# Ridable robot companion

**What and why**
- A self-balancing two-wheel scooter that carries a small humanoid figure. One person can ride it; alone, it drives about and performs.
- For families and event hosts. Our scooter dealers demonstrate it on the shop floor, where people lean on it, and they do the repairs.

**Riding**
- Rider up to 100 kg, hands free
- 10 km/h on the level, a 1 in 12 ramp, and braking at 2.5 m/s²
- 500 W drive on 36 V
- Leans 15° forward or back before anything touches the floor
- Step-on height at most 130 mm
- 45 minutes of mixed use per charge

**The figure**
- Raises, spreads and bends its arms; swings a straight arm from low to high within 1 s
- Turns its head 50° each way, lights its eyes and plays sound
- Takes commands from a phone
- Withstands 50 N down on an outstretched hand, and from ahead 50 N on the face and 100 N on the chest

**Limits**
- At most 13 kg, so that one person can carry it
- Packed: at most 700 mm wide, 250 mm deep and 600 mm high
- Indoor use, with wet shoes but no rain
- Electrical system to UL 2272
- Works with our present charger: 42 V, 2 A, three-pin M12 round plug
- A dealer can take off the figure or a wheel within 30 minutes, with hand tools

**Business**
- 3,000 a year
- Works cost under €400, tooling included

**Means**
- We assemble and test in house, and have a small machine shop and a print room. Regular suppliers cover sheet metal, welding, tube work, forging, castings of all kinds, extrusion, plastics, rubber, electronics, plating and painting.

# The design

**What the rider and the shop floor ask**

With a 100 kg rider and the full 13 kg allowance, the scooter weighs 1,109 N, or 555 N a wheel. I allow 3 g for bumps: 1,665 N a wheel. The ramp takes 1,109/12 = 92 N, and rolling at 2% another 22 N. On a tyre of 86 mm radius that is 4.9 N·m a wheel. Braking takes 113 × 2.5 = 283 N, or 12.2 N·m a wheel. For the figure, the hard cases are the leaning hand and the push on the chest.

**A rigid deck, with the figure between the feet**

Balance scooters often steer by twisting a deck that is split in the middle. That leaves the figure no firm ground, so the deck is one rigid frame and the pedals sense the feet. A figure ahead of the feet would use up the 250 mm of depth, and its 1.5 kg or so, 100 mm forward, would pull with 1.5 N·m all the time. It stands over the axle line instead, on a fixed column.

**Keeping the step low**

A 216 mm tyre would raise the axle by 22 mm and the step to 138 mm. The 172 mm tyre puts the axle at 86 mm, and the frame's plate lies level with it, from 84 to 87 mm. Pad, load bar, tray and mat bring the step to 116 mm. The battery hangs below, so the underside is at 30 mm. A square nose there would touch at 15° of lean. Swept up, it touches at about 28°, and the heel at 25°.

**Wheels that drive and balance**

A geared motor would add backlash to the balance loop and take room from the battery. Two bought 250 W stators sit inside the wheels and drive them directly, with 8 N·m lasting and 15 N·m peak each. At 350 rpm the tyres run 11.3 km/h. Each wheel turns on a 6202 and a 6203 bearing. Their outer rings turn under a standing load, so these are pressed in; the inner rings slide onto the axle.

The 42CrMo4 axle is 16 mm thick with an 8 mm bore for the leads. At the frame's edge a bump bends it with 1,665 N × 58 mm = 97 N·m. Over the 333 mm³ left at the flat, that is 290 MPa. Quenched and tempered, the steel yields at about 750; fatigue at the flat's sharp end is still to be worked out. A steel plate and four M6 screws clamp the flat with 18 kN.

**The frame**

Between the pedals, a bump bends the frame with 1,665 N × 122 mm = 203 N·m. Its weakest section, at the cable holes, has about 1,600 mm³, which gives 127 MPa; A380 yields at about 160. A welded sheet frame would need its pads and bosses added one by one. Die casting forms all but the 26 threads and the fine faces, and asks for 1 to 2° of draft.

**Feeling toe and heel**

Each pedal tray stands only on the four ends of two load bars, which are screwed to the frame by their middles. The sum finds the rider, and toe against heel steers. Full toe pressure from one foot puts 250 N on an end. Someone who steps on with all their weight on one toe puts 500 N there, so a stop lies 0.4 mm under each end. We estimate that it lands at 420 to 490 N.

**Arms that people lean on**

Three joints an arm are the fewest that raise, spread and bend it. One kind of servo serves all six, which helps the cost: 0.5 N·m lasting, 1.5 N·m at stall, 300°/s. An arm weighs about 0.23 kg. Even with all of that 100 mm out, it needs 0.23 N·m, and 0.12 N·m more to reach full speed in 0.1 s.

The leaning hand is another matter: 50 N at 200 mm is 10 N·m, too much for a servo's own bearing. So the shoulder servo only turns a 7075 hub, which runs in two 6903 bearings 8.3 mm apart in a die-cast chest chassis. The outer one takes 50 × 208/8.3 = 1.25 kN, about half its static rating. At the other joints, steel forks 2.5 mm thick hold the servo on both sides.

The head rests on a 6805 bearing, so its small servo doesn't carry the weight. With 0.1 kg about 30 mm out, a quick start takes 0.1 × 0.03² × 52 = 0.005 N·m, and the servo has 0.07.

**The spine**

A 25 × 3 mm tube of 6061-T6 joins chest and deck. A push of 100 N at the collar, 310 mm above the socket, gives 31 N·m. Over the 912 mm³ of the turned foot, that is 34 MPa. Its bore carries the leads, so no screw crosses it.

**Shells at 3,000 a year**

That volume pays for moulds, but not for needless ones. The upper arm cover is alike above, below, left and right, so one mould makes all four; the forearm cover does the same. Knee covers, ears and servo sleeves also repeat. The shells are ABS, 2 mm thick on the figure with 1.5 mm overlays, and PC-ABS, 2.5 mm thick on the deck. The trays are PA6-GF30, because they carry the rider.

**Power and leads**

The motors take 15/0.75 = 20 A each at peak, and pack and supplies are laid out for 44 A. One string of 18650 cells would have to give all of it. Two strings halve that, and hold 36 × 4.4 = 158 Wh. The pack has a protection board and a thermistor for UL 2272. Two diodes behind the charging socket stop it at 40.7 V, which leaves some room for braking, but too little at peak torque.

A 6 V, 15 A converter feeds the figure; all seven servos at stall take 14 A. The arm leads have a loop for each shoulder axis: 65 mm where 47 are needed, and 68 where 60 are. The elbow's lead crosses its joint on the axis.

**Building and mending**

The frame takes its lamp strips and display board first, then the wheels, the top shell, the pedals, the other electronics and the figure, and the bottom cover closes it. The figure is built and tried on the bench. To remove it, a dealer takes off the bottom cover (eight screws), one plug and four M6 screws, and lifts it out. With the cover off, a wheel drops out after its clamp and plugs.

**Check against the brief**

- Rider of 100 kg: missed. The weak spot is the axle seats, which we estimate at 130 to 175 MPa in a 3 g bump. That can exceed the yield: the frame needs deeper ribs there and at the cable holes, still to be sized, and they may raise the step.
- Hands-free steering: to be tested. The arms must point forward before anyone steps on, and the shins have to stand outside them. The chest button has yet to be programmed to send them there, and the controllers to keep them there and ignore the phone while the load bars find a rider.
- Speed: met, 11.3 km/h. Ramp: met, 4.9 of 8 N·m. Drive: met, 2 × 250 W on 36 V.
- Braking: torque met on the level, 12.2 of 15 N·m, but missed down the ramp, which takes (283 + 92 − 22) × 0.086/2 = 15.2 N·m. Whether 2.5 m/s² is asked there too is a question to the buyer; if it is, the wheels need stronger motors. On a full pack it is missed: peak torque lifts the pack to 42.7 V, too close to the 43 V at which the protection opens. The motors are the only brake. If it opened, the rider would fall, so the main board needs a resistor that takes the braking current before 43 V; its size and heat have to be worked out.
- Lean: met, 25°. Step: met, 116 mm; the deeper ribs may add 14 mm at most.
- 45 minutes: to be tested; the pack allows at most 211 W on average, and somewhat less when charged only to 40.7 V.
- Arm swing: met, 170° in about 0.7 s with starting and stopping. Head: met, 60° each way. Eyes, sound and phone link are fitted, to be tested.
- Hand, 50 N: to be tested with the arms spread. With the arms forward, or with the shoulder turned so that they swing up and down, it is missed: a servo gives way at 1.5/0.168 = 9 N. Holding on would take 50 × 0.168 = 8.4 N·m. Our question to the buyer: may the arm yield there, if it comes to no harm? Whether the servo's gears bear being pushed back is to be tested.
- Face and chest pushes: to be tested. The neck and the thin chest shells have the least reserve. Free on its wheels, the robot can't hold its ground: 100 N is 0.93 of its weight, more than the tyres surely grip. The shop floor needs a stand for it.
- Mass: about 11 kg by estimate, to be weighed. Size: met, 599 × 216 × 540 mm with the arms out sideways.
- Wet shoes: to be tested. Rims under the pedals and a coated main board are there for it.
- UL 2272: to be tested. Charger: met, with a three-pin M12 socket for 42 V and 2 A. Service time: to be tested.
- Cost: not costed; it has to be worked out against the €400, tooling included. The single arm servo, the shared moulds and the fixed column serve it.

The model that follows still lacks the deeper ribs, the braking resistor and the stand. I won't release it until all three are in, the axle's fatigue and the cost are worked out, and the buyer has agreed that the hand may yield and said what braking is asked down the ramp.

design.py (build123d, millimetres) builds the pieces and their assembly, and ends with product, the parts list, where each made piece names the folder of its shop programs. Its other words: bodies: what moves as one, the first standing still; joins: how the copies of a body hold; joints: a tree, each at 0 in the pose drawn; flexible: thin and springy; rolls: how it runs on the floor; cables: drawn only; order: each copy with the way it comes from, and how far; show: about six seconds of the product at work; along: threaded on before the wire is fixed; carries: the load of its use; yearly: how many are made in a year; spec: the ratings, loads, sizes and flows of such a product; drives: what moves each axis; tools: tool points with their payload; balances: it walks, flies, swims or balances. Part 1 of 4:

FILE: design.py
"""Humanoid robot on a self-balancing scooter: two hub motors, two arms of three servos each, and a head that turns."""

import math
from bisect import bisect
from functools import cache
from itertools import accumulate

from build123d import *


# Axes
AXLE_Z, WHEEL_X = 86, 272
SHOULDER_Z, ROLL_X, UPPER_ARM = 420, 90, 68
HEAD_Z = 498

# Wheel: z runs outward along the axle from the middle of the tyre
TYRE_R, TYRE_HALF, TYRE_BORE = 86, 26, 62.6
TYRE_CROWN = [(TYRE_R, 0), (85, 10), (82.5, 18), (78, 23.5), (73, TYRE_HALF)]  # radius, z
SIPES, SIPE_W, SIPE_DEPTH, SIPE_JOG = 44, 1.4, 1.6, 2.6
NICKS = [(84.9, 6.5), (83.3, 13.5)]  # rows of short cuts across the sipes: the floor's radius, and z; shallow, to strip from a two-part mould
RIM_R, RIM_END, FLANGE_R, FLANGE_Z, HUB_FACE = 63, -19, 68.5, 20, 25.5
RIM_SCREWS, RIM_SCREW_R, RIM_RIB, RIM_THREAD = 6, 63.5, 8, 9
SPOKES, SPOKE_FIELD, SPOKE_FLOOR = 5, [(32, -11), (46, -21), (51, 0), (46, 21), (32, 11)], 23.4
RING_R, RING_BORE, STACK = 59, 56, 25
MAGNETS, MAGNET_T, MAGNET_ARC = 30, 3, 11
STATOR_R, STATOR_BORE, SLOTS = 52.5, 32, 27
OUTER_BEARING, OUTER_BEARING_Z = (15, 35, 11), 10  # 6202
INNER_BEARING, INNER_BEARING_Z = (17, 40, 12), -21  # 6203
SEAL, SEAL_Z, COVER_END, COVER_T = (17, 30, 7), -28.2, -29.5, 3
AXLE_D, AXLE_END, AXLE_STEP, AXLE_FLAT, AXLE_BORE = 16, -92, -40, 6.5, 8
COLLAR_D, CARRIER_SEAT, CARRIER_TOP, CARRIER_LIP, LEAD_HOLE = 22, 18, 9.5, 35, 6
WEB_BUSH, BUSH_L = (25, 1), (COLLAR_D - AXLE_BORE) / 2  # radius and z of the bush that holds the leads in the carrier's web
PRESS, STATOR_PRESS, BEARING_PRESS, GLUE_PLAY, LEAD_IN, CAST_STOCK = 0.05, 0.09, 0.014, 0.06, 0.5, 0.5
WHEEL_PRESS = 0.033  # N7 seats for the wheels' outer rings, which turn under the load
JOURNAL_PLAY = 0.016  # f6, greased: axles and shoulder hubs slide into their bearings, and only the outer rings are pressed

# Frame and what it carries
FRAME_X, FRAME_Y, FRAME_Z, FRAME_TOP, CAST_DRAFT = 214, 84, 84, 87, 2
FRAME_WALL_Y, FRAME_WALL, RIB_DRAFT, FRAME_LOW, FRAME_RIB_Y, BLIND_THREAD = 68, 4.4, 1.5, 58, 29, 10
SEAT_X, SEAT_FACE, CROWN_TOP, BOSS_TOP, SEAT_RIBS = 178, 81, 100, 98, (181.4, 196, 210.4)
SEAT_RIB, SEAT_RIB_Y, SEAT_RIB_TOPS = 7, (43, 26), (105, 108.5)  # the ribs over the axle: root width, half lengths at root and top, and heights
LEAD_WINDOW, CURB, CURB_TOP = (15, 20), 3, 89  # the motor leads' way down, and the curb that keeps drips out of it
MIDDLE_RIB_X, MIDDLE_RIB_LOW, PLUG_HOLE = 30, 66, 23
CLAMP_T, CLAMP_W, CLAMP_HOLE, CLAMP_SCREWS = 8, 46, 6.6, [(x, y) for x in (188, 204) for y in (-13.5, 13.5)]
SHELL_SCREWS, SHELL_SCREW_Z = [(x, y) for x in (-204, -70, 70, 204) for y in (-77, 77)], 82
GROMMET, PEDAL_GROMMET = (15, 20, 24), (64, 54.5)  # bore, hole and flange: the plugs pass through
COVER_SCREWS = [(x, y) for x in (-SEAT_RIBS[1], -MIDDLE_RIB_X, MIDDLE_RIB_X, SEAT_RIBS[1]) for y in (-58, 58)]
SENSOR, SENSOR_X, SENSOR_Y, SENSOR_SLOT = (120, 16, 10), 150, 54, (15, 5, 30)  # the slots' length, height and place from the middle
SENSOR_PAD, SENSOR_Z = 30, FRAME_TOP + 2  # each bar is screwed to a pad by its middle, and both ends are free to bend
STOP, STOP_REACH, STOP_GAP = (8, 12), 56, 0.4  # each end of a bar lands on an overload stop at 420 to 490 N
SENSOR_SCREWS, PEDAL_SCREWS = ([(SENSOR_X + s * reach, t * SENSOR_Y) for s in (-1, 1) for t in (-1, 1)] for reach in (8, 50))
BATTERY = (137, 94, 44)  # 18650 cells lie 2 long, 5 wide and 2 high, under their protection board
BATTERY_X, BATTERY_TOP, BATTERY_PLAY, BATTERY_PAD = -101, 82, 0.5, (110, 70, 3)
HOLDER_SCREWS, HOLDER_Z, HOLDER_W = [(x, y) for x in (-20, 20) for y in (-57, 57)], 72, 56
MAIN_BOARD, MAIN_X, MAIN_Z, BOARD_T = (124, 108), 96, 79, 1.6
PHASE_PLUG_Y, PHASE_PEG = 47.6, (5.6, 5.3)  # Molex Mega-Fit, and its polarising peg
FUSE, FUSE_PEG = (-40.6, 0.4), 2.4  # the holder of an ATO blade fuse on the main board, and its locking peg
BUZZER, SOUND_SLOTS, SOUND_SLOT, SOUND_PITCH = (-40, 46), 5, (14, 2), 4.5  # its place on the main board, and the slots under it
MAIN_SCREWS, HEAT_PAD, HEAT_PAD_Y, HEAT_GAP = [(x, y) for x in (-57, 57) for y in (-47, 47)], (84, 14, 2), 34, 1.75
DISPLAY_BOARD, DISPLAY_BOARD_Y, DISPLAY_Z, DISPLAY_HOLES = (44, 26), -60, 96, [(-17, -8), (17, -8)]
CONVERTER, CONVERTER_Y, CONVERTER_SCREW_X = (40, 34, 22), -45, 23.5
STRIP, HEADLAMP_Z, BLUE_STRIP_Z, CLIP_X, CLIP_Z = (350, 8, 1.7), 77, 65, (-140, -45, 50), 66
SOCKET_W, SOCKET_FLANGE, SOCKET_D, SOCKET_TOP, SOCKET_SCREW_Z = 54, 5, 33, 140, (106, 126)
SOCKET_SCREWS, SOCKET_SEAT_Z = [(x, y) for x in (-20, 20) for y in (-20, 20)], 76
SOCKET_FLOOR, SOCKET_BOSS, SOCKET_RIB = 3, 11, 20.5
TUBE_D, TUBE_WALL, TUBE_LOW, TUBE_TOP = 25, 3, FRAME_TOP + SOCKET_FLANGE, 371
SOCKET_BORE, TUBE_FOOT, TUBE_PLAY = 24.5, 49, 0.05  # the tube's foot is turned to fit

# Deck
DECK_X, DECK_Y, DECK_Z, SEAM_Z, DECK_WALL, DECK_EDGE = 243, 93.5, 98, 76, 2.5, 11
NOSE, NOSE_W = 29, 68
HUMP, HUMP_W, HUMP_FRONT, HUMP_BACK = 37, 37, 75, 58
BELLY_Z, BELLY_RUN, HEEL_R = 30, 53, 8  # switched off, the robot rests on its nose, or 25 degrees back on its heel
FENDER_Z, FENDER_LEAN, FENDER_X, FENDER_FLAT = 82, 2.5, 237.5, 72
FENDER = [(238.6, 83), (243, 93), (250, 98.3), (260, 100), (274, 99.5), (287, 96.5), (296, 92), (302, 86)]  # x, radius
FENDER_PAD = (23, 15, 152, 1)  # the raised tongue on its inner face: half widths at foot and top, top, and height
FENDER_EDGE = [(DECK_X + 0.6, 70), (245, 103), (252, 129), (266, 149), (287, 166), (298, 171), (330, 177)]  # x, z
LENS_X, LENS_TOP, LENS_SLANT, LENS_CORNER, STRIP_LOW = 186, 89, 12, 14, 59
WINDOW = [(0, -37), (14, -40), (25, -51), (28, -64), (23, -76), (12, -81.5), (0, -82.5)]
RECESS, RECESS_Z, PANEL_X, PANEL_Y, PANEL_HOLE = (50, 38.5), 110, 12.5, 49, 12.2  # the recess's width and front wall
PEDAL = [(221, -74, 10), (221, 74, 8), (61, 76, 22), (85, -74, 17)]  # corners and their radii
TRAY_Z, TRAY_TOP, TRAY_T, MAT_TOP = 99.5, 108.5, 3, 116
TRAY_DECK, TRAY_STEP = 113, 4.2  # the tray rises inside the mat, and clears the axle's seat
RIM_INSET, RIM_TOP = (3.7, 5.7), 103.5  # the shell's rim stands up inside the tray's skirt and sheds water
TRAY_RIBS, MAT_STUDS = (100, 120, 140, 160), [(x, y) for x in (110, 190) for y in (-34, 34)]
TRAY_KEEL, TRAY_BEAM, PEDAL_SEAT = 90, 10.5, 103
GROOVE_PITCH, GROOVE_W, GROOVE_DEPTH = 4, 1.6, 0.8
TREAD_FIELDS = [[(213, 31), (94, 31), (78, 65), (213, 69)], [(213, 16), (95, 16), (122, -32), (213, -32)], [(84, 12), (112, -51), (213, -51), (213, -65), (94, -65)]]
REFLECTOR_X, REFLECTOR_Y, REFLECTOR_W, REFLECTOR_T = (133, 217.5), -43, 7, 1.6

# Figure: rows are height, half width, half depth and fullness
WALL, SKIN, BOND = 2, 1.5, 0.1
FOOT, FOOT_TOP, FOOT_GAP = (56.5, 35), 162.8, 0.3
FOOT_DOME = [(96, 64, 47, 2.6), (112, 62, 45, 2.6), (128, 56, 40, 2.6), (140, 50.5, 34.5, 2.5), (152, 42, 28.5, 2.4), (158, 35.5, 25, 2.4), (FOOT_TOP, 28.5, 22, 2.4)]
COLUMN = [(163, 28.5, 22, 2.4), (187, 30.7, 23.5, 2.4), (224, 37, 27, 2.4), (265, 43.3, 31, 2.4), (293, 45, 32.5, 2.4), (310, 45, 32.5, 2.4), (328, 43.5, 31.5, 2.4), (336.8, 41.5, 30.5, 2.4)]
COLUMN_SCREW_X, COLUMN_SCREW_Z, COLUMN_MEET, COLUMN_RIB_Z = 17.5, (226, 278), 10, (182, 326)
COLUMN_PEG, CHASSIS_PEG, PEG_END = 3, 5.8, TUBE_D / 2 - TUBE_WALL + 0.5  # pegs end inside the spine's wall, and nothing crosses its bore
KNEE_TOP = [(0, 300.6), (11, 302.5), (24.6, 312.4), (35.5, 323.5), (48, 334)]
SHIN = [(0, 288), (14, 286.3), (23.7, 277), (26.8, 260), (23.2, 224.6), (17.6, 196), (11, 185), (0, 181.7)]
TORSO = [(337, 42.3, 32, 2.5), (360, 53, 36, 2.7), (378, 57.5, 38.5, 3), (398, 60.4, 39.5, 3), (432, 60.2, 37.5, 3), (445, 58, 33.5, 3), (452.5, 51, 29.5, 3), (456.5, 42, 26, 3)]
BREAST_EDGE = [(0, 402.6), (14, 397.5), (26.6, 388.8), (40.6, 382), (64, 377)]
COLLAR = [(0, 424.7), (7, 426.5), (11, 432), (15, 435.5), (25.7, 439), (33.5, 447), (41, 454.3), (47, 459)]
NECKLINE, NAPE = [(0, 439), (14, 439.8), (23, 442.5), (29.5, 449), (36, 456), (39, 460)], (71, 44.5, 19)
BELLY_LINES, BELLY_RISE = [(362.4, 17), (352, 14), (343, 12)], 6  # height, half length of the slot
BUTTON_Z, BUTTON_RING_D, BUTTON_SEAT, BUTTON_HOLE = 381.5, 26.5, 34.5, 16.2
BUTTON_BEVEL = (35.6, 30)  # where the bevel round the ring starts, and its angle
SPEAKER_D, SPEAKER_H, SPEAKER_Z, SPEAKER_SEAT = 28, 5, 353.5, 26.5
TORSO_SCREWS, TORSO_MEET = [(-42.5, 444), (42.5, 444), (-36, 368), (36, 368)], 12
BACK_SCREWS, PLATE_RIB_X = [(-19, 344), (19, 344)], 30
LEAD_PORT, PORT_TURN = (56.6, -21, 407), 27  # where an arm's leads leave the chest, and how far the wall there faces forward
LEAD_GROMMET, PORT_WALL = (4.5, 7, 9.5), 4  # bore, hole and flange
HEAD = [(0, 41), (14, 39.3), (24.5, 34.7), (35, 26.8), (42.3, 18.6)]  # x, radius about the ears' axis
CROWN, EAR_SEAT, EAR_STEM, EAR_X = (25, 34), 42.7, 8, 46.6
TEMPLE, TEMPLE_AT, TEMPLE_LEAN, TEMPLE_DEPTH = (11.5, 4.2), (26.3, 28.5), 42, 0.5
EAR_FOOT, EAR_WASHER = EAR_SEAT - WALL - 0.4, 2
VISOR_LOW, VISOR_TOP, EYE_Z, EYE_X, EYE_D = -1.3, 12, 6, (-26.5, -16, 16, 26.5), 4.4
MOUTH, MOUTH_Z, LED_PITCH, GUIDE_Y = (17, 4.6), -20, 2.54, 28.8
EYE_BOARD, EYE_BOARD_Y, EYE_BOARD_Z, EYE_SCREWS = (62, 24), 18.4, 0.5, [(-12, -7.5), (12, -7.5)]
HEAD_SCREWS, HEAD_MEET, NECK_SCREWS = [(-16, 22), (16, 22)], 10, [(-10, -26), (10, -26)]
NECK_D, NECK_LOW, NECK_TOP, NECK_LUG = 29, 434, 467, 5
EYE_PLUG_HOLE, EYE_PLUG_Y = 7.6, 6.2  # passes a JST PH plug of two poles
NECK_BEARING, NECK_PLATE, NECK_PLATE_TOP, NECK_LEGS = (25, 37, 7), (74, 56, 3), 443, [(-6.5, -24.5), (6.5, -24.5)]  # 6805
CHASSIS_T, CHASSIS_FACE, CHASSIS_LOW, CHASSIS_WAIST, CHASSIS_RIB_Z = 3, TUBE_D / 2 + 0.5, 339, (23.5, 378), 382.5
YOKE_T = 4  # the plate is thicker above the ties, where it carries the shoulders
SHELF_Z, SHELF, SHELF_DRAFT, VEE_Y, VEE_X, VEE_L = 420, (19.4, 28.5), 0.7, 4.5, 16, 10
SPINE_CLAMP, SPINE_CLAMP_Z, SPINE_SCREW_X, SPINE_BOSS, SPINE_HOLE = (52, 18, 6), 355.5, 17, 6.5, 6
SHOULDER_BEARING, LUG_D, LUG_FLOOR, LUG_STEP = (17, 30, 7), 36, 27, 51.5  # two 6903 a side
CIRCLIP_T, GROOVE_D, CIRCLIP_GROOVE = 1.2, 31.4, 1.3  # DIN 472 30 x 1.2 between them
ROBOT_BOARD, ROBOT_BOARD_Z, STANDOFF = (76, 52), 403, 4
TIE_X, TIE_Z, TIE_R, TIE_SLOT = 42, 378.8, 2.7, (4, 381, 384.2)  # the slot's width, lower and upper edge
ROBOT_SCREWS = [(x, z) for x in (-34, 34) for z in (-17, 17)]
MICRO, MICRO_AXIS, MICRO_HOLES, MICRO_HORN = (22.8, 12.2, 22.7), 6.1, (8.6, -19.2), 3.8

# Arms: x runs outward from the joint's axis, z along that axis
SERVO, SERVO_NEAR, HORN_D, HORN_Z = (45, 25, 32), 11, 21, 20
HORN_SCREWS, HORN_BOSS, FORK_SCREWS, PIN_HOLE = [(-7, 0), (0, -7), (0, 7)], 6, [(x, y) for x in (-4.5, 4.5) for y in (-4.5, 4.5)], 4
HUB_SCREWS = [(-5, 0), (5, 0), (0, -5), (0, 5)]  # in the shoulder servo's horn
FORK_PLAY, SLOT_PLAY, BRACKET_PLAY = 0.6, 0.2, 0.3  # the idler slides out on its pin and takes up the fork's play
BRACKET_SCREW_X, ARM_SCREW_X, SERVO_SCREW_Y = 18, 30, 8
SIDE_SCREWS = [(x, z) for x in (6, 27) for z in (-11, 11)]
SHEET, FORK_T, FORK_HOLE, FORK_BACK, FORK_W, FORK_CHAMFER, FORK_BEND = 2, 2.5, 2.5, 27, 22, 7, 5
FORK_LEGS, FORK_TIP, FORK_TIP_R, FORK_MOUTH = (HORN_Z, HORN_Z + FORK_PLAY), 8, 6, (3, 1.1)
BRACKET_START, BRACKET_END, BRACKET_TOP = 14, UPPER_ARM - FORK_BACK, (SERVO[2] + BRACKET_PLAY) / 2 + SHEET
HUB_L, HUB_D, HUB_FLANGE, HUB_CHEEK, HUB_SEAT, HUB_THREAD, HORN_GAP = 17, 26, 35, FORK_T, 12.5, 7, 0.1
CLIP_T, CLIP_W, CLIP_BORE = 0.5, 4.5, 4.7  # the clips on the arms' leads
SHOULDER_CLIP, CLIP_TURN, ARM_CLIP = (13, 0.9), 30, (5.6, CLIP_BORE / 2 + CLIP_T)  # the eye's reach from its screw and its height; the turn downward
SLEEVE_RIBS, SLEEVE_PITCH, SLEEVE_NOSE, SLEEVE_TAIL, SLEEVE_HALF = 5, 6.2, 19.5, 21, SERVO[2] / 2 - 0.15
CHEST_SERVO_X = ROLL_X - FORK_BACK - HUB_L - HORN_Z
BEARING_X, LUG_DEPTH = CHEST_SERVO_X + HORN_Z + HORN_GAP, 2 * SHOULDER_BEARING[2] + CIRCLIP_GROOVE
LOBE = [(-22, 10, 15, 3), (-17, 15.5, 23.6, 3), (-10, 19.3, 28.3, 3), (0, 21, 30, 3)]
UPPER_COVER = [*LOBE, (16, 21, 28.5, 3), (30, 20.5, 26.5, 3.2), (38, 20, 25.5, 3.4), (42, 18.5, 23.8, 3.4)]
FORE_COVER = [*LOBE, (14, 21, 28.3, 3), (30, 20.3, 25.6, 3.2), (44, 19.3, 23.7, 3.2), (56, 18, 22, 3)]
LOBE_Z, ARM_WINDOW = 24.7, 21.5  # the lobes pass the forks at more than a lead's thickness
HAND = [(56.3, 16.8, 20.6, 2.8), (60, 18, 22, 2.8), (68, 18, 22, 2.7), (76, 17.8, 22, 2.5), (100, 17.5, 21.8, 2.4)]
PALM, WRIST, WRIST_X = [(73, -13), (84, -11.5), (104, -18)], (11, 13), 50
HAND_PINS = [(64, 0), (84, 3)]


# Shapes that several pieces share

FRONT = Plane(origin=(0, 0, 0), x_dir=(0, 0, 1), z_dir=(0, -1, 0))  # rows run up, the shell faces the front
CUT, KEEP = Mode.SUBTRACT, Mode.INTERSECT


def slope(angle):
    return math.tan(math.radians(angle))


def slab(xs, ys, zs):
    return Solid.make_box(*(abs(b - a) for a, b in (xs, ys, zs)), Plane((min(xs), min(ys), min(zs))))


def cones(plane, spots, d, start, end, draft):
    """Round pins along the plane's normal, d across at start, widening by draft toward end."""
    length, way = abs(end - start), plane.z_dir * math.copysign(1, end - start)
    feet = [Plane(plane.from_local_coords((*spot, start)), z_dir=way) for spot in spots]
    return [Solid.make_cone(d / 2, d / 2 + length * slope(draft), length, foot) if draft else Solid.make_cylinder(d / 2, length, foot) for foot in feet]


def posts(plane, spots, d, start, end, draft=0.0, mode=Mode.ADD):
    """Bosses or holes in the piece that is being built."""
    add(cones(plane, spots, d, start, end, draft), mode=mode)


def pilots(spots, d, mouth, depth):
    """Cored holes for tapping screws in a half shell."""
    posts(Plane.XZ, spots, d + 0.1, mouth - 0.5, mouth + depth, -0.6, CUT)


def rib(a, b, thick, root, tip, draft, plane=Plane.XY):
    """A drafted wall from a to b, thick at its root."""
    along = Vector(*b) - Vector(*a)
    base = plane.offset(root) * Pos((Vector(*a) + Vector(*b)) / 2) * Rot(Z=math.degrees(math.atan2(along.Y, along.X))) * Face.make_rect(along.length, thick)
    return Solid.extrude_taper(base if tip > root else -base, plane.z_dir * (tip - root), draft)


def prism(face, plane, start, end):
    return Solid.extrude(plane.offset(start) * face, plane.z_dir * (end - start))


def polygon(points):
    return Face(Wire.make_polygon(points))


def across(points):
    """Half an outline, from the middle outward, with its mirror image."""
    return [(-x, y) for x, y in points[:0:-1]] + list(points)


def oval(points, grow=0.0):
    """A closed smooth outline from its right half."""
    line = Edge.make_spline([Vector(p) for p in across(points)[1:]], periodic=True)
    spots = [line.position_at(k / 24) + line.tangent_at(k / 24).rotate(Axis.Z, 90) * grow for k in range(24)]
    return Face(Wire([Edge.make_spline(spots, periodic=True)]))


def region(points, level):
    """All that lies between a smooth line and a level above or below it."""
    a, b = Vector(points[0]), Vector(points[-1])
    corners = [b, Vector(b.X, level), Vector(a.X, level), a]
    return Face(Wire([Edge.make_spline([Vector(p) for p in points]), *(Edge.make_line(p, q) for p, q in zip(corners, corners[1:]))]))


def chamfered(points, corners):
    """The outline with a lead-in at each of these corners."""
    back = lambda p, q: tuple(Vector(p) + (Vector(q) - Vector(p)).normalized() * LEAD_IN)[:2]
    return [spot for a, p, b in zip([points[-1], *points], points, [*points[1:], points[0]]) for spot in ([back(p, a), back(p, b)] if p in corners else [p])]


def lathe(points, lead_ins=()):
    """A solid turned about z from its outline of (radius, z)."""
    return Solid.revolve(Plane.XZ * polygon(chamfered(points, lead_ins)), 360, Axis.Z)


def arch(x, half, high, power, lean=0.0, below=0.0):
    """Half a section across X: 2 x half wide at z = 0, leaning in from there for draft, and running on below. Power 2 is an ellipse, 3 is fuller."""
    turns = [k * math.pi / 400 for k in range(401)]
    rise = [abs(math.sin(t)) ** (2 / power) if 0 < k < 400 else 0 for k, t in enumerate(turns)]
    lean *= abs(high)
    fine = [Vector(x, (half - lean * r) * math.copysign(abs(math.cos(t)) ** (2 / power), math.cos(t)), high * r) for t, r in zip(turns, rise)]
    run = [0, *accumulate((b - a).length for a, b in zip(fine, fine[1:]))]
    spots = [(bisect(run, s := run[-1] * k / 12) - 1, s) for k in range(1, 12)]
    points = [fine[0], *(fine[i] + (fine[i + 1] - fine[i]) * ((s - run[i]) / (run[i + 1] - run[i])) for i, s in spots), fine[-1]]
    ways = [Vector(0, -lean, way * high).normalized() * (run[-1] / 12) for way in (1, -1)]
    marks = list(range(13))
    if below:
        points, marks = [points[0] - ways[0] * below, *points, points[-1] + ways[1] * below], [-below, *marks, 12 + below]
    return Edge.make_spline(points, ways, parameters=marks, scale=False)


def stations(rows, inset, past, dome):
    """Rows at even steps on curves that never overshoot, moved inward by inset; open ends run on by past, or the last closes in a dome."""
    rate = lambda k, i: (rows[min(k + 1, len(rows) - 1)][i] - rows[max(k - 1, 0)][i]) / (rows[min(k + 1, len(rows) - 1)][0] - rows[max(k - 1, 0)][0])
    laid = [(r[0], *(r[i] - inset * math.hypot(1, rate(k, i)) for i in (1, 2)), r[3]) for k, r in enumerate(rows)]
    onward = lambda k, step: (laid[k][0] + step, *(laid[k][i] + step * rate(k, i) for i in (1, 2)), laid[k][3])
    first, (x, half, high, power) = onward(0, -past), laid[-1]
    tip = [(x - inset - (dome - inset) * (1 - math.sqrt(1 - f * f)), half * f, high * f, power) for f in (0.97, 0.93, 0.87, 0.8, 0.7, 0.6, 0.5, 0.4, 0.3, 0.2, 0.12)]
    laid = [first, *laid[1:-1], *(tip if dome else [onward(len(rows) - 1, past)])]
    steps = [math.hypot(b[0] - a[0], max(abs(b[1] - a[1]), abs(b[2] - a[2]))) for a, b in zip(laid, laid[1:])]
    rates = [[(v - u) / h for u, v in zip(a, b)] for a, b, h in zip(laid, laid[1:], steps)]
    slopes = [rates[0], *([2 * p * q / (p + q) if p * q > 0 else 0 for p, q in zip(a, b)] for a, b in zip(rates, rates[1:])), rates[-1]]
    out, count = [], 24
    for i in range(count):
        s, k = i * sum(steps) / (count - 1), 0
        while k < len(steps) - 1 and s > steps[k]:
            s, k = s - steps[k], k + 1
        t, h = s / steps[k], steps[k]
        out.append([(1 + 2 * t) * (1 - t) ** 2 * a + t * (1 - t) ** 2 * h * p + t * t * (3 - 2 * t) * b + t * t * (t - 1) * h * q for a, b, p, q in zip(laid[k], laid[k + 1], slopes[k], slopes[k + 1])])
    return out


def hull(rows, inset=0.0, past=0.0, skirt=0.0, dome=0.0, at=Plane.XY):
    """Half a sculpted body over z = 0. With past it is a room: it runs past the ends and the parting, and down to skirt."""
    wires = []
    for x, half, high, power in stations(rows, inset, past, dome):
        top = arch(x, half, high, power, slope(1.5), 0.4 * bool(past))
        corners = [top @ 1, *([(x, -half, -skirt), (x, half, -skirt)] if skirt else []), top @ 0]
        wires.append(at * Wire([top, *(Edge.make_line(p, q) for p, q in zip(corners, corners[1:]))]))
    return Solid.make_loft(wires)


def deck_front(x):
    return -DECK_Y - NOSE * math.exp(-((x / NOSE_W) ** 2))


def deck_top(x, y):
    return DECK_Z + HUMP * math.exp(-((abs(x) / HUMP_W) ** 3.2) - ((y / HUMP_FRONT) ** 4 if y < 0 else (y / HUMP_BACK) ** 6))


def deck_stations(inset):
    """Each station across the scooter, with its front and back moved inward by inset."""
    for k in range(-25, 26):
        x = k * (DECK_X + 7) / 25
        yield x, deck_front(x) + inset * math.hypot(1, deck_front(x + 0.5) - deck_front(x - 0.5)), DECK_Y - inset


@cache
def deck(inset=0.0):
    """The top shell's body between the fenders: skirts, round edges, the nose and the hump."""
    low, knee, lean, wires = SEAM_Z - 3 - inset, DECK_Z - DECK_EDGE, slope(4), []
    height = lambda x, y: deck_top(x, y) - inset * math.hypot(1, deck_top(x + 0.5, y) - deck_top(x - 0.5, y), deck_top(x, y + 0.5) - deck_top(x, y - 0.5))
    for x, front, back in deck_stations(inset):
        first, last = front + DECK_EDGE + 1 - inset, back - DECK_EDGE - 1 + inset
        top = [Vector(x, y := first + (last - first) * k / 18, height(x, y)) for k in range(19)]
        edges, feet = [Edge.make_spline(top, [Vector(0, (last - first) / 18, 0)] * 2, parameters=list(range(19)), scale=False)], []
        for side, way, end in ((front, 1, top[0]), (back, -1, top[-1])):
            skirt = lambda z: Vector(x, side + way * lean * (z - SEAM_Z), z)
            edges += [Edge.make_line(skirt(low), skirt(knee)), Edge.make_bezier(skirt(knee), skirt(knee + 0.55 * (end.Z - knee)), end - Vector(0, way * 0.55 * (DECK_EDGE - inset), 0), end)]
            feet.append(skirt(low))
        wires.append(Wire([Edge.make_line(*feet), *edges]))
    return Solid.make_loft(wires)


@cache
def belly(inset=0.0):
    """The bottom cover's body: it sweeps up to the nose, and is square at the heel."""
    high, floor, heel, wires = SEAM_Z + 3 + inset, BELLY_Z + inset, HEEL_R - inset, []
    nose_curve = (7, SEAM_Z - 8, BELLY_RUN - inset, 11 - 0.1 * inset, 20 - 0.6 * inset)  # lean, knee, run to the keel, and the curve's two handles
    heel_curve = (3, BELLY_Z + HEEL_R, heel + 2, 0.55 * heel, 0.55 * heel)
    for x, front, back in deck_stations(inset + 0.8):
        edges, rims, keels = [], [], []
        for side, way, (lean, knee, run, drop, reach) in ((front, 1, nose_curve), (back, -1, heel_curve)):
            wall = lambda z: Vector(x, side + way * slope(lean) * (SEAM_Z - z), z)
            keel = Vector(x, side + way * run, floor)
            edges += [Edge.make_line(wall(high), wall(knee)), Edge.make_bezier(wall(knee), wall(knee - drop), keel - Vector(0, way * reach, 0), keel)]
            rims.append(wall(high))
            keels.append(keel)
        wires.append(Wire([Edge.make_line(*rims), *edges, Edge.make_line(*keels)]))
    return Solid.make_loft(wires)


def between_ends(x, draft):
    """All that lies between the deck's two ends, which are x from the middle at the seam and lean in by draft toward the top."""
    return prism(polygon([(s * (x - slope(draft) * (z - SEAM_Z)), z) for s, z in ((-1, 0), (1, 0), (1, 160), (-1, 160))]), Plane.XZ, -150, 150)


@cache
def fender(inset=0.0):
    """The left fender's body, turned about an axis that leans a little, for draft."""
    foot = Vector(FENDER_X, FENDER_FLAT)
    line = Edge.make_spline([foot, *map(Vector, FENDER)], [Vector(0, 1), Vector(0.6, -0.8)])
    spots = [line.position_at(k / 12) + line.tangent_at(k / 12).rotate(Axis.Z, -90) * inset for k in range(13)]
    corners = [spots[-1], Vector(spots[-1].X + 14, 0), Vector(spots[0].X, 0), spots[0]]
    outline = Face(Wire([Edge.make_spline(spots, [line.tangent_at(0), line.tangent_at(1)]), *(Edge.make_line(p, q) for p, q in zip(corners, corners[1:]))]))
    body = Solid.revolve(outline.rotate(Axis.X, -90), 360, Axis.X)
    return Pos(Z=FENDER_Z) * body.rotate(Axis((FENDER_X, 0, 0), (0, 1, 0)), FENDER_LEAN)


def fender_trim(lift=0.0):
    return prism(region([(x - lift, z + lift) for x, z in FENDER_EDGE], 60), Plane.XZ, -160, 160)


def both(shape):
    return [shape, shape.mirror(Plane.YZ)]


def lens_patch(grow, level):
    """The place of a front lens: from the seam to a level above or below it, with slanted ends and round corners."""
    way = math.copysign(1, level - SEAM_Z)
    half = [(LENS_X + grow, SEAM_Z - 12 * way), (LENS_X + grow, SEAM_Z + way), (LENS_X - LENS_SLANT + grow, level + way * grow)]
    outline = polygon([(-x, z) for x, z in half[::-1]] + half)
    return prism(outline.fillet_2d(LENS_CORNER + grow, outline.vertices().group_by(Axis.Y)[-1 if way > 0 else 0]), Plane.XZ, 70, 160)


def pedal_outline(inset, z):
    with BuildSketch(Plane.XY.offset(z)) as plan:
        with BuildLine():
            FilletPolyline(*[p[:2] for p in PEDAL], radius=[p[2] for p in PEDAL], close=True)
        make_face()
        if inset:
            offset(amount=-inset)
    return plan.sketch.face()


@cache
def skull(inset=0.0):
    """The head's body, turned about the ears' axis."""
    line = Edge.make_spline([Vector(p) for p in across(HEAD)])
    spots = [line.position_at(k / 10) + line.tangent_at(k / 10).rotate(Axis.Z, -90) * inset for k in range(11)]
    spots[0], spots[-1] = (p + line.tangent_at(t) * way * inset * -0.42 for p, t, way in ((spots[0], 0, -1), (spots[-1], 1, 1)))
    corners = [spots[-1], Vector(EAR_SEAT - inset, 0), Vector(inset - EAR_SEAT, 0), spots[0]]
    return Solid.revolve(Face(Wire([Edge.make_spline(spots), *(Edge.make_line(p, q) for p, q in zip(corners, corners[1:]))])), 360, Axis.X)


# Wheel and hub motor


def round_spots(radius, count, first=0.0):
    return [(radius * math.cos(a := math.radians(first + 360 * k / count)), radius * math.sin(a)) for k in range(count)]


RIM_SPOTS, SPIGOT_R, CARRIER_R, SOCKET_R = round_spots(RIM_SCREW_R, RIM_SCREWS, 30), RING_R - 0.03, STATOR_BORE + STATOR_PRESS / 2, SOCKET_BORE / 2
SHELL_SEAT, COVER_SEAT = (OUTER_BEARING[1] - WHEEL_PRESS) / 2, (INNER_BEARING[1] - WHEEL_PRESS) / 2
OUTER_JOURNAL, INNER_JOURNAL = (OUTER_BEARING[0] - JOURNAL_PLAY) / 2, (INNER_BEARING[0] - JOURNAL_PLAY) / 2
LEAD_Z = (INNER_BEARING_Z + INNER_BEARING[2]) / 2


def make_tyre():
    """Solid rubber. The sipes of the two sides are staggered and meet in the middle."""
    with BuildPart() as tyre:
        with BuildSketch(Plane.XZ):
            with BuildLine():
                crown = [(r, -z) for r, z in TYRE_CROWN[:0:-1]] + TYRE_CROWN
                Spline(*crown)
                seat = FLANGE_R + 0.2
                Polyline(crown[-1], (seat, TYRE_HALF - 1.5), (seat, FLANGE_Z), (TYRE_BORE, FLANGE_Z), (TYRE_BORE, RIM_END), (seat, RIM_END), (seat, 1.5 - TYRE_HALF), crown[0])
            make_face()
        revolve(axis=Axis.Z)
        posts(Plane.XY, RIM_SPOTS, RIM_RIB + 0.6, RIM_END - 1, FLANGE_Z + 1, mode=CUT)  # keyed on the rim's ribs
        floor = [(r - SIPE_DEPTH, z) for r, z in TYRE_CROWN[:4]]
        sipe = prism(polygon([(floor[0][0], -0.7), *floor[1:], (floor[-1][0] - 2, TYRE_HALF + 1), (TYRE_R + 2, TYRE_HALF + 1), (TYRE_R + 2, -0.7)]), Plane.XZ, -SIPE_W / 2, SIPE_W / 2)
        nicks = [slab((r, TYRE_R + 2), (-1.8, 1.8), (z, z + 1)) for r, z in NICKS]
        link = slab((TYRE_R - SIPE_DEPTH, TYRE_R + 2), (-SIPE_JOG, SIPE_JOG), (-0.7, 0.7))
        side = Pos(Y=SIPE_JOG - SIPE_W / 2) * sipe.fuse(*nicks)
        block = link.fuse(side, side.rotate(Axis.X, 180)).clean()
        add([block.rotate(Axis.Z, 360 * (k + 0.5) / SIPES) for k in range(SIPES)], mode=CUT)
    return tyre.part


def rotor_casting(stock=0.0):
    """The rotor shell before its screw holes."""
    seat, top, end, ring = SHELL_SEAT, OUTER_BEARING_Z + OUTER_BEARING[2], RIM_END - stock, STACK / 2
    cone = lambda r, z, z0: r - (0.5 * stock + (z - z0) * slope(1) if stock else 0)
    inside = [(cone(RING_R, end, end), end), (cone(RING_R, ring, end), ring - stock), (RING_R - 1.6, ring - stock), (RING_R - 2, 18), (RING_R - 4, 20), (seat + 6, top + 0.8), (seat + 4.4, top - 1)]
    boss = [(seat + 3.9, OUTER_BEARING_Z + 3), (seat + 2.4, OUTER_BEARING_Z), (cone(seat, OUTER_BEARING_Z, OUTER_BEARING_Z), OUTER_BEARING_Z), (cone(seat, top, OUTER_BEARING_Z), top - stock), (seat - 3, top - stock), (seat - 3.2, top + 1), (0, top + 1)]
    outside = [(0, HUB_FACE), (26, HUB_FACE), (RING_R - 3, FLANGE_Z + 3.4), (FLANGE_R + 0.8 * stock, FLANGE_Z + 3), (FLANGE_R + stock, FLANGE_Z), (RIM_R + 0.3, FLANGE_Z), (RIM_R - 0.4, end)]
    with BuildPart() as shell:
        posts(Plane.XY, RIM_SPOTS, RIM_RIB - 0.6, end, FLANGE_Z + 0.5, 1)
        add(lathe([*outside, *inside, *boss], [(RING_R, RIM_END), (seat, OUTER_BEARING_Z)]))
        with BuildSketch(Plane.XY.offset(SPOKE_FLOOR)) as fields:  # shallow fields between the spokes
            with PolarLocations(0, SPOKES, 180 / SPOKES):
                Polygon(*SPOKE_FIELD, align=None)
            fillet(fields.vertices(), 4)
        extrude(amount=4, taper=-8, mode=CUT)
    return shell.part


def make_rotor_shell():
    with BuildPart() as shell:
        add(rotor_casting())
        posts(Plane.XY, RIM_SPOTS, 4, RIM_END, RIM_END + RIM_THREAD, mode=CUT)
        posts(Plane.XY, RIM_SPOTS, 3.3, RIM_END, RIM_END + RIM_THREAD + 3, mode=CUT)
    return shell.part


def cover_casting(stock=0.0):
    seat, seal, top, back = COVER_SEAT - stock, SEAL[1] / 2 - stock, INNER_BEARING_Z + INNER_BEARING[2], RIM_END - COVER_T
    lean, spigot = slope(1.5) * bool(stock), SPIGOT_R + stock
    bores = [(seat, top), (seat - 12 * lean, INNER_BEARING_Z + stock), (seal, INNER_BEARING_Z + stock), (seal - 7 * lean, SEAL_Z + stock), (10.2, SEAL_Z + stock), (10.1, COVER_END)]
    outside = [(SEAL[1] / 2 + 3.5, COVER_END), (SEAL[1] / 2 + 4, back - 3), (28, back), (FLANGE_R + 0.8 * stock, back), (FLANGE_R + stock, RIM_END + stock)]
    inside = [(spigot + 3 * lean, RIM_END + stock), (spigot, RIM_END + 3), (RING_R - 3.2, RIM_END + 3), (RING_R - 3.8, RIM_END), (25.5, RIM_END), (24, RIM_END + 1.5), (23.5, top)]
    with BuildPart() as cover:
        add(lathe([*bores, *outside, *inside], [(COVER_SEAT, top), (SEAL[1] / 2, INNER_BEARING_Z), (SPIGOT_R, RIM_END + 3)]))
    return cover.part


def make_motor_cover():
    with BuildPart() as cover:
        add(cover_casting())
        posts(Plane.XY, RIM_SPOTS, 4.5, RIM_END + 1, RIM_END - COVER_T - 1, mode=CUT)
    return cover.part


def carrier_casting(stock=0.0):
    """Hub, web and rim under the stator.."""
    bore, rim, low, lean = CARRIER_SEAT / 2 - stock, CARRIER_R + stock, -STACK / 2, slope(1) * bool(stock)
    hub = [(bore, 0), (bore - 9 * lean, CARRIER_TOP), (12.8, CARRIER_TOP), (13, 7), (14, 6), (rim - stock - 4.4, 6), (rim - stock - 3.4, 7), (rim - stock - 3.2, CARRIER_TOP)]
    outside = [(rim, CARRIER_TOP), (rim + 22 * lean, low + stock), (CARRIER_LIP, low + stock), (CARRIER_LIP - 0.08, low - 5), (STATOR_BORE - 2.2, low - 5), (STATOR_BORE - 3.2, 2), (STATOR_BORE - 4.2, 3), (14, 3), (13, 2), (12.8, 0)]
    with BuildPart() as carrier:
        add(lathe([*hub, *outside], [(CARRIER_R, CARRIER_TOP), (CARRIER_SEAT / 2, CARRIER_TOP)]))
        posts(Plane.XY, round_spots(21, 4)[:3], 9, 2, 7, 3, CUT)
        posts(Plane.XY, [(0, -WEB_BUSH[0])], LEAD_HOLE, WEB_BUSH[1], CARRIER_TOP, 1.5, CUT)  # for the leads' bush, well outside the rotor's boss
    return carrier.part


def make_stator_carrier():
    with BuildPart() as carrier:
        add(carrier_casting())
    return carrier.part


def make_rotor_ring():
    """The magnets' back iron."""
    r, half = RING_R + PRESS, STACK / 2
    with BuildPart() as ring:
        add(lathe([(RING_BORE, -half), (r, -half), (r, half), (RING_BORE, half)], [(r, half)]))
    return ring.part


def axle_outline():
    """Radius and z from the outer end inward."""
    tip, collar = OUTER_BEARING_Z + OUTER_BEARING[2], INNER_BEARING_Z + INNER_BEARING[2]
    outer, inner, seat, r = OUTER_JOURNAL, INNER_JOURNAL, (CARRIER_SEAT + PRESS) / 2, AXLE_D / 2
    return [(outer - 0.5, tip), (outer, tip - 0.5), (outer, OUTER_BEARING_Z), (seat - 0.5, OUTER_BEARING_Z), (seat, OUTER_BEARING_Z - 0.5), (seat, 0), (COLLAR_D / 2, 0), (COLLAR_D / 2, collar),
            (inner, collar), (inner, AXLE_STEP), (r, AXLE_STEP - 1.5), (r, AXLE_END + 0.5), (r - 0.5, AXLE_END)]


def make_axle():
    """. The flat lies at -y."""
    outline = axle_outline()
    with BuildPart() as axle:
        add(lathe([(0, outline[0][1]), *outline, (AXLE_BORE / 2, AXLE_END), (AXLE_BORE / 2, LEAD_Z), (0, LEAD_Z + 1.45)]))
        add(slab((-10, 10), (-10, -AXLE_FLAT), (AXLE_END - 1, FRAME_X - WHEEL_X)), mode=CUT)
        posts(Plane.XZ, [(0, LEAD_Z)], LEAD_HOLE, 0, COLLAR_D, mode=CUT)
    return axle.part


# Frame

GROMMETS = [*((s * PEDAL_GROMMET[0], t * PEDAL_GROMMET[1]) for s in (1, -1) for t in (-1, 1)), (PANEL_X, PANEL_Y), (-PANEL_X, PANEL_Y)]


def frame_holes():
    """Tapped holes: spots, lower face, thread and upper face."""
    shift = lambda spots, dx: [(x + dx, y) for x, y in spots]
    return [(CLAMP_SCREWS + [(-x, y) for x, y in CLAMP_SCREWS], SEAT_FACE, 6, BOSS_TOP), (COVER_SCREWS, FRAME_LOW, 4, FRAME_TOP),
            (shift(HOLDER_SCREWS, BATTERY_X), HOLDER_Z, 4, FRAME_TOP), (shift(MAIN_SCREWS, MAIN_X), MAIN_Z, 3, SENSOR_Z),
            ([(s * CONVERTER_SCREW_X, CONVERTER_Y) for s in (-1, 1)], MAIN_Z, 3, FRAME_TOP)]


def axle_seat(stock=0.0):
    r = AXLE_D / 2 - stock
    with BuildSketch() as seat:
        with BuildLine():
            Polyline((-r, AXLE_Z), (-r - stock / 2, SEAT_FACE - 1), (r + stock / 2, SEAT_FACE - 1), (r, AXLE_Z))
            ThreePointArc((r, AXLE_Z), (0, AXLE_Z + r), (-r, AXLE_Z))
        make_face()
    return prism(seat.sketch.face(), Plane.YZ, SEAT_X - 1, FRAME_X + 2)


def seat_rib(x, top):
    """Carries the clamp's pull and the wheel's moment over the axle."""
    root = FRAME_TOP - 0.5
    sizes = [(root, SEAT_RIB, SEAT_RIB_Y[0]), (top, SEAT_RIB - 2 * (top - root) * slope(1), SEAT_RIB_Y[1])]
    return Solid.make_loft([Pos(x, 0, z) * Wire.make_rect(thick, 2 * half) for z, thick, half in sizes], True)

def frame_casting(stock=0.0):
    """Plate, walls, ribs, bosses and axle seats; stock lies in the seats, and on the sensors' pads and stops."""
    down = lambda a, b, low=FRAME_LOW, thick=4: rib(a, b, thick, FRAME_Z + 0.5, low, RIB_DRAFT)
    end, battery_end = SEAT_RIBS[-1], BATTERY[0] / 2 - BATTERY_X + BATTERY_PLAY
    with BuildPart() as half:
        add(Solid.extrude_taper(Pos((SEAT_X + FRAME_X) / 2 - 0.5, 0, FRAME_Z) * Face.make_rect(FRAME_X - SEAT_X - 1, AXLE_D + 9), (0, 0, CROWN_TOP - FRAME_Z), CAST_DRAFT))
        add([down((SEAT_X + 1, s * 10), (FRAME_X - 2, s * 10), SEAT_FACE, 5) for s in (-1, 1)])
        posts(Plane.XY, CLAMP_SCREWS, 12.4, FRAME_Z + 1, BOSS_TOP, -CAST_DRAFT)
        posts(Plane.XY, CLAMP_SCREWS, 12, SEAT_FACE, FRAME_Z + 1, CAST_DRAFT)
        add([seat_rib(x, top) for x, top in zip(SEAT_RIBS[::2], SEAT_RIB_TOPS)])
        add([down((x, s * FRAME_RIB_Y), (x, s * FRAME_WALL_Y), FRAME_LOW + 1, 4.4) for x in SEAT_RIBS for s in (-1, 1)])  # and on to the walls
        for s in (-1, 1):
            add(down((battery_end, s * FRAME_RIB_Y), (end + 2.4, s * FRAME_RIB_Y), FRAME_LOW + 0.5))  # its end stops the battery
            add(down((SOCKET_SCREWS[-1][0], s * SOCKET_SCREWS[-1][1]), (MIDDLE_RIB_X, s * SOCKET_SCREWS[-1][1]), SOCKET_SEAT_Z + 1, 5))
            add(rib((SENSOR_X - SENSOR_PAD / 2, s * SENSOR_Y), (SENSOR_X + SENSOR_PAD / 2, s * SENSOR_Y), SENSOR[1] + 1, FRAME_TOP - 0.5, SENSOR_Z + stock, 5))  # pad under a sensor bar
            for x in (SENSOR_X - STOP_REACH, SENSOR_X + STOP_REACH):
                add(rib((x - STOP[0] / 2, s * SENSOR_Y), (x + STOP[0] / 2, s * SENSOR_Y), STOP[1], FRAME_TOP - 0.5, SENSOR_Z - STOP_GAP + stock, 5))
        add(rib((SEAT_X - LEAD_WINDOW[0] - CURB, 0), (SEAT_X + 2, 0), LEAD_WINDOW[1] + 2 * CURB + 0.4, FRAME_TOP - 0.5, CURB_TOP, 5))
        add(down((MIDDLE_RIB_X, -FRAME_WALL_Y), (MIDDLE_RIB_X, FRAME_WALL_Y), MIDDLE_RIB_LOW))  # under the column's foot
    with BuildPart() as frame:
        with BuildSketch(Plane.XY.offset(FRAME_Z)):
            RectangleRounded(2 * FRAME_X, 2 * FRAME_Y, 6)
        extrude(amount=FRAME_TOP - FRAME_Z, taper=1)
        add(both(half.part))
        add([down((-end - 2.5, s * FRAME_WALL_Y), (end + 2.5, s * FRAME_WALL_Y), FRAME_LOW - 0.5, FRAME_WALL) for s in (-1, 1)])
        for spots, low, d, _ in frame_holes()[1:]:
            posts(Plane.XY, spots, d + 3.6, low, FRAME_Z + 0.5, 1.5)
        display = [(x, DISPLAY_BOARD_Y + y) for x, y in DISPLAY_HOLES]
        posts(Plane.XY, display, 6.4, DISPLAY_Z, FRAME_TOP - 0.5, 1.5)
        posts(Plane.XY, display, 2.5, DISPLAY_Z - 6.5, DISPLAY_Z + 0.5, 1.2, CUT)
        add([Solid.extrude_taper(Pos(MAIN_X, s * HEAT_PAD_Y, FRAME_Z + 0.5) * -Face.make_rect(HEAT_PAD[0] + 1, HEAT_PAD[1] + 1), (0, 0, MAIN_Z + HEAT_GAP - FRAME_Z - 0.5), 5) for s in (-1, 1)])
        posts(Plane.XY, SOCKET_SCREWS, 12, SOCKET_SEAT_Z, FRAME_Z + 0.5, CAST_DRAFT)
        posts(Plane.XY, SOCKET_SCREWS, 6.5, SOCKET_SEAT_Z, FRAME_TOP + 1, 1.5, CUT)
        add(both(axle_seat(stock)), mode=CUT)
        if stock:
            for spots, low, d, top in frame_holes()[:1]:
                posts(Plane.XY, spots, 0.62 * d, top + 1, low - 1, 1.2, CUT)  # cored ahead of the tap drill
        add(both(Solid.extrude_taper(Pos(SEAT_X - LEAD_WINDOW[0] / 2, 0, FRAME_Z) * Face.make_rect(*LEAD_WINDOW), (0, 0, CURB_TOP - FRAME_Z + 1), -CAST_DRAFT)), mode=CUT)  # motor leads
        posts(Plane.XY, [(0, 0)], PLUG_HOLE, FRAME_Z, FRAME_TOP + 1, 3, CUT)  # the column's plug
        posts(Plane.XY, GROMMETS, GROMMET[1], FRAME_Z, FRAME_TOP + 1, 2, CUT)
        posts(Plane.XY, SHELL_SCREWS, 7.6, SHELL_SCREW_Z, FRAME_Z + 0.5, 3)
        posts(Plane.XY, SHELL_SCREWS, 3.3, SHELL_SCREW_Z, FRAME_TOP + 1, 2, CUT)
        posts(Plane.XY, SENSOR_SCREWS + [(-x, y) for x, y in SENSOR_SCREWS], 5.5, FRAME_Z, SENSOR_Z + 1, 2, CUT)
    return frame.part


def make_frame():
    with BuildPart() as frame:
        add(frame_casting())
        for spots, low, d, top in frame_holes():
            through = top - low < 5 * d
            posts(Plane.XY, spots, d, low - 1, top + 1 if through else low + BLIND_THREAD, mode=CUT)
            if not through:
                posts(Plane.XY, spots, 3.3, low, low + BLIND_THREAD + 3, mode=CUT)
    return frame.part


def make_axle_clamp():
    """Its screws take 5.5 N m, which presses the flat with 18 kN."""
    middle = (SEAT_X + FRAME_X) / 2
    with BuildPart() as clamp:
        with BuildSketch():
            RectangleRounded(FRAME_X - SEAT_X, CLAMP_W, 4)
            with Locations(*[(x - middle, y) for x, y in CLAMP_SCREWS]):
                Circle(CLAMP_HOLE / 2, mode=CUT)
        extrude(amount=CLAMP_T)
    return clamp.part


def socket_casting(stock=0.0):
    high, r = SOCKET_TOP - FRAME_TOP, SOCKET_R - stock
    with BuildPart() as socket:
        with BuildSketch():
            RectangleRounded(SOCKET_W, SOCKET_W, 7)
        extrude(amount=SOCKET_FLANGE, taper=CAST_DRAFT)
        posts(Plane.XY, [(0, 0)], SOCKET_D, high, 1, 0.8)
        posts(Plane.XY, SOCKET_SCREWS, 11, SOCKET_BOSS, 1, CAST_DRAFT)
        add(rib((0, SOCKET_R), (0, SOCKET_RIB + 0.4), 12, 1, high - 5, 0.6))  # for the set screws
        if stock:
            posts(Plane.XY, SOCKET_SCREWS, 4, -1, SOCKET_BOSS + 1, 1.2, CUT)  # cored ahead of the tap drill
        add(lathe([(0, -1), (8.05, -1), (8.15, SOCKET_FLOOR), (10.4, SOCKET_FLOOR), (10.5, SOCKET_FLANGE + stock), (r - 48 * slope(0.6) * bool(stock), SOCKET_FLANGE + stock), (r, high - LEAD_IN), (r + (0.01 if stock else LEAD_IN), high), (0, high)]), mode=CUT)
    return socket.part


def make_column_socket():
    with BuildPart() as socket:
        add(socket_casting())
        posts(Plane.XZ, [(0, z - FRAME_TOP) for z in SOCKET_SCREW_Z], 6, -10, -SOCKET_RIB - 1, mode=CUT)
        posts(Plane.XY, SOCKET_SCREWS, 6, -1, SOCKET_BOSS + 1, mode=CUT)
    return socket.part


def make_spine_tube():
    along = lambda heights: [(0, z - TUBE_LOW) for z in heights]
    r, bore, foot, high = TUBE_D / 2, TUBE_D / 2 - TUBE_WALL, SOCKET_R - TUBE_PLAY / 2, TUBE_TOP - TUBE_LOW
    with BuildPart() as tube:
        add(lathe([(bore, 0), (foot, 0), (foot, TUBE_FOOT), (r, TUBE_FOOT + 1), (r, high), (bore, high)], [(foot, 0)]))
        posts(Plane.XZ, along(COLUMN_SCREW_Z), COLUMN_PEG + 0.2, 0, 15, mode=CUT)
        posts(Plane.XZ, along([SOCKET_SCREW_Z[1], SPINE_CLAMP_Z]), 6.1, -15, 0, mode=CUT)
    return tube.part


def make_spine_clamp():
    """Draws the spine into the chassis' vees with 3 kN; its screws pass on either side of the tube."""
    with BuildPart() as clamp:
        with BuildSketch():
            RectangleRounded(*SPINE_CLAMP[:2], 4)
            with GridLocations(2 * SPINE_SCREW_X, 1, 2, 1):
                Circle(SPINE_HOLE / 2, mode=CUT)
        extrude(amount=SPINE_CLAMP[2])
    return clamp.part


def make_battery_holder():
    """A strap with two windows, under the pack."""
    half, floor, top, foot = BATTERY[1] / 2 + BATTERY_PLAY, BATTERY_TOP - BATTERY[2], HOLDER_Z, HOLDER_SCREWS[-1][1] + 5.5
    lean, end = (top - floor) * slope(1), HOLDER_W / 2
    side = [(half, floor), (half + lean, top), (foot, top), (foot, top - DECK_WALL), (half + lean + DECK_WALL, top - DECK_WALL), (half + DECK_WALL, floor - 1), (half + 1, floor - DECK_WALL)]
    with BuildPart() as holder:
        add(prism(polygon(side + [(-y, z) for y, z in side[::-1]]), Plane.YZ, -end - 1, end + 1))
        add(prism(polygon([(-end, floor - 4), (end, floor - 4), (end + 0.6, top + 1), (-end - 0.6, top + 1)]), Plane.XZ, -70, 70), mode=KEEP)
        with BuildSketch(Plane.XY.offset(floor + 1)):
            with GridLocations(24, 1, 2, 1):
                RectangleRounded(13, 66, 3)
        extrude(amount=-5, mode=CUT)
        posts(Plane.XY, HOLDER_SCREWS, 4.5, top + 1, top - 4, mode=CUT)
    return holder.part


# Deck shells and pedals


def axle_notch(grow=0.0):
    r = COLLAR_D / 2 + grow
    return prism(polygon([(-r - 1, 60), (r + 1, 60), (r, AXLE_Z + r - 6), (r - 4, AXLE_Z + r - 2), (4 - r, AXLE_Z + r - 2), (-r, AXLE_Z + r - 6)]), Plane.YZ, DECK_X - 8, DECK_X + 4)


def button_recess(grow=0.0):
    """A shelf in the back of the hump, where the power button and the charge socket are in sight and in reach.."""
    with BuildPart() as recess:
        with BuildSketch(Plane.XY.offset(RECESS_Z - grow)):
            with Locations((0, RECESS[1] - grow)):
                RectangleRounded(RECESS[0] + 2 * grow, 40, 6 + grow, align=(Align.CENTER, Align.MIN))
        extrude(amount=HUMP, taper=-3)
    return recess.part


def fender_pad():
    foot, head, top, high = FENDER_PAD

    def outline(depth, less):
        face = polygon([(less - foot, DECK_Z - 1.5), (foot - less, DECK_Z - 1.5), (head - less, top - less), (less - head, top - less)])
        face = face.fillet_2d(10 - less, face.vertices().group_by(Axis.Y)[-1])
        return Plane.YZ.offset(FENDER_X + depth) * face.outer_wire()
    return Solid.make_loft([outline(0.5, 0), outline(-high, 3)], True).rotate(Axis((FENDER_X, 0, FENDER_Z), (0, 1, 0)), FENDER_LEAN)


def make_top_shell():
    with BuildPart() as room:
        add(deck(DECK_WALL))
        add(between_ends(FENDER_X + 0.8, 1.5), mode=KEEP)
        posts(Plane.XY, SHELL_SCREWS, 6, FRAME_TOP, DECK_Z + 2, 1, CUT)  # screw bosses
        add(button_recess(DECK_WALL), mode=CUT)
    with BuildPart() as shell:
        add(deck())
        add(between_ends(DECK_X, -1), mode=KEEP)
        add(both(fender() & slab((0, 330), (-120, 120), (DECK_Z - 8, 200))))
        add(both(fender_pad()))
        add(both(Solid.extrude_taper(pedal_outline(RIM_INSET[0], DECK_Z - 0.5), (0, 0, RIM_TOP - DECK_Z + 0.5), 1)))
        add(room.part, mode=CUT)
        add(both(fender(DECK_WALL)), mode=CUT)
        add(both(fender_trim()), mode=CUT)
        add(slab((-330, 330), (-150, 150), (0, SEAM_Z)), mode=CUT)
        add([*both(axle_notch()), lens_patch(0, LENS_TOP)], mode=CUT)
        add(both(Solid.extrude_taper(pedal_outline(RIM_INSET[1], DECK_Z - 4), (0, 0, RIM_TOP - DECK_Z + 5), -0.7)), mode=CUT)  # openings under the pedals
        add(prism(oval(WINDOW), Plane.XY, DECK_Z, 150), mode=CUT)
        with BuildSketch(Plane.XY.offset(DECK_Z)):  # the figure lifts out through this opening
            RectangleRounded(SOCKET_W + 2, SOCKET_W + 2, 8)
        extrude(amount=HUMP + 2, taper=-1, mode=CUT)
        posts(Plane.XY, SHELL_SCREWS, 2.3, FRAME_TOP, DECK_Z - DECK_WALL + 0.5, mode=CUT)
        add(button_recess(), mode=CUT)
        posts(Plane.XY, GROMMETS[-2:], PANEL_HOLE, RECESS_Z - DECK_WALL - 1, RECESS_Z + 1, mode=CUT)
    return shell.part


def make_bottom_cover():
    """The underside is."""
    with BuildPart() as room:
        add(belly(DECK_WALL))
        add(between_ends(FENDER_X + 0.3, -3), mode=KEEP)
        posts(Plane.XY, COVER_SCREWS, 13, FRAME_LOW, BELLY_Z - 4, 1.5, CUT)
    with BuildPart() as cover:
        add(belly())
        add(between_ends(FENDER_X + 0.3 + DECK_WALL, -3), mode=KEEP)
        add(room.part, mode=CUT)
        add(slab((-330, 330), (-150, 150), (SEAM_Z - 0.2, 120)), mode=CUT)
        add(lens_patch(0, STRIP_LOW), mode=CUT)
        posts(Plane.XY, COVER_SCREWS, 9, FRAME_LOW - DECK_WALL, BELLY_Z - 4, 1.5, CUT)  # screw wells
        posts(Plane.XY, COVER_SCREWS, 5, FRAME_LOW + 1, 50, mode=CUT)  # wide, for the moulding's shrinkage
        with BuildSketch(Plane.XY.offset(BELLY_Z - 1)):  # they let the buzzer's sound out
            with Locations((MAIN_X + BUZZER[0], -BUZZER[1])), GridLocations(SOUND_PITCH, 1, SOUND_SLOTS, 1):
                SlotOverall(*SOUND_SLOT, rotation=90)
        extrude(amount=DECK_WALL + 2, mode=CUT)
    return cover.part


def front_lens(body, level, keep):
    """A lens that fills its notch in a shell, with a flange behind the shell's wall."""
    with BuildPart() as lens:
        add(body() & lens_patch(-0.15, level))
        add(body(DECK_WALL + BOND) & lens_patch(2.5, level))
        add(body(DECK_WALL + 1.6), mode=CUT)
        add(slab((-200, 200), (-150, 0), keep), mode=KEEP)
    return lens.part


def make_lamp_lens():
    return front_lens(deck, LENS_TOP, (SEAM_Z, DECK_Z))


def make_light_strip():
    return front_lens(belly, STRIP_LOW, (BELLY_Z, SEAM_Z - 0.2))


def make_display_window():
    with BuildPart() as window:
        add(deck(-0.4) & Solid.make_loft([Pos(Z=z) * oval(WINDOW, grow).outer_wire() for z, grow in ((DECK_Z - 2, -0.05), (DECK_Z + HUMP + 3, -0.6))], True))
        add(deck(DECK_WALL + BOND) & prism(oval(WINDOW, 2.5), Plane.XY, DECK_Z - 6, 150))  # flange
        add(deck(DECK_WALL + 1.3), mode=CUT)
    return window.part


def tray_deck(play=0.0):
    return Solid.extrude_taper(pedal_outline(TRAY_STEP - play, TRAY_TOP), (0, 0, TRAY_DECK - TRAY_TOP), 2)
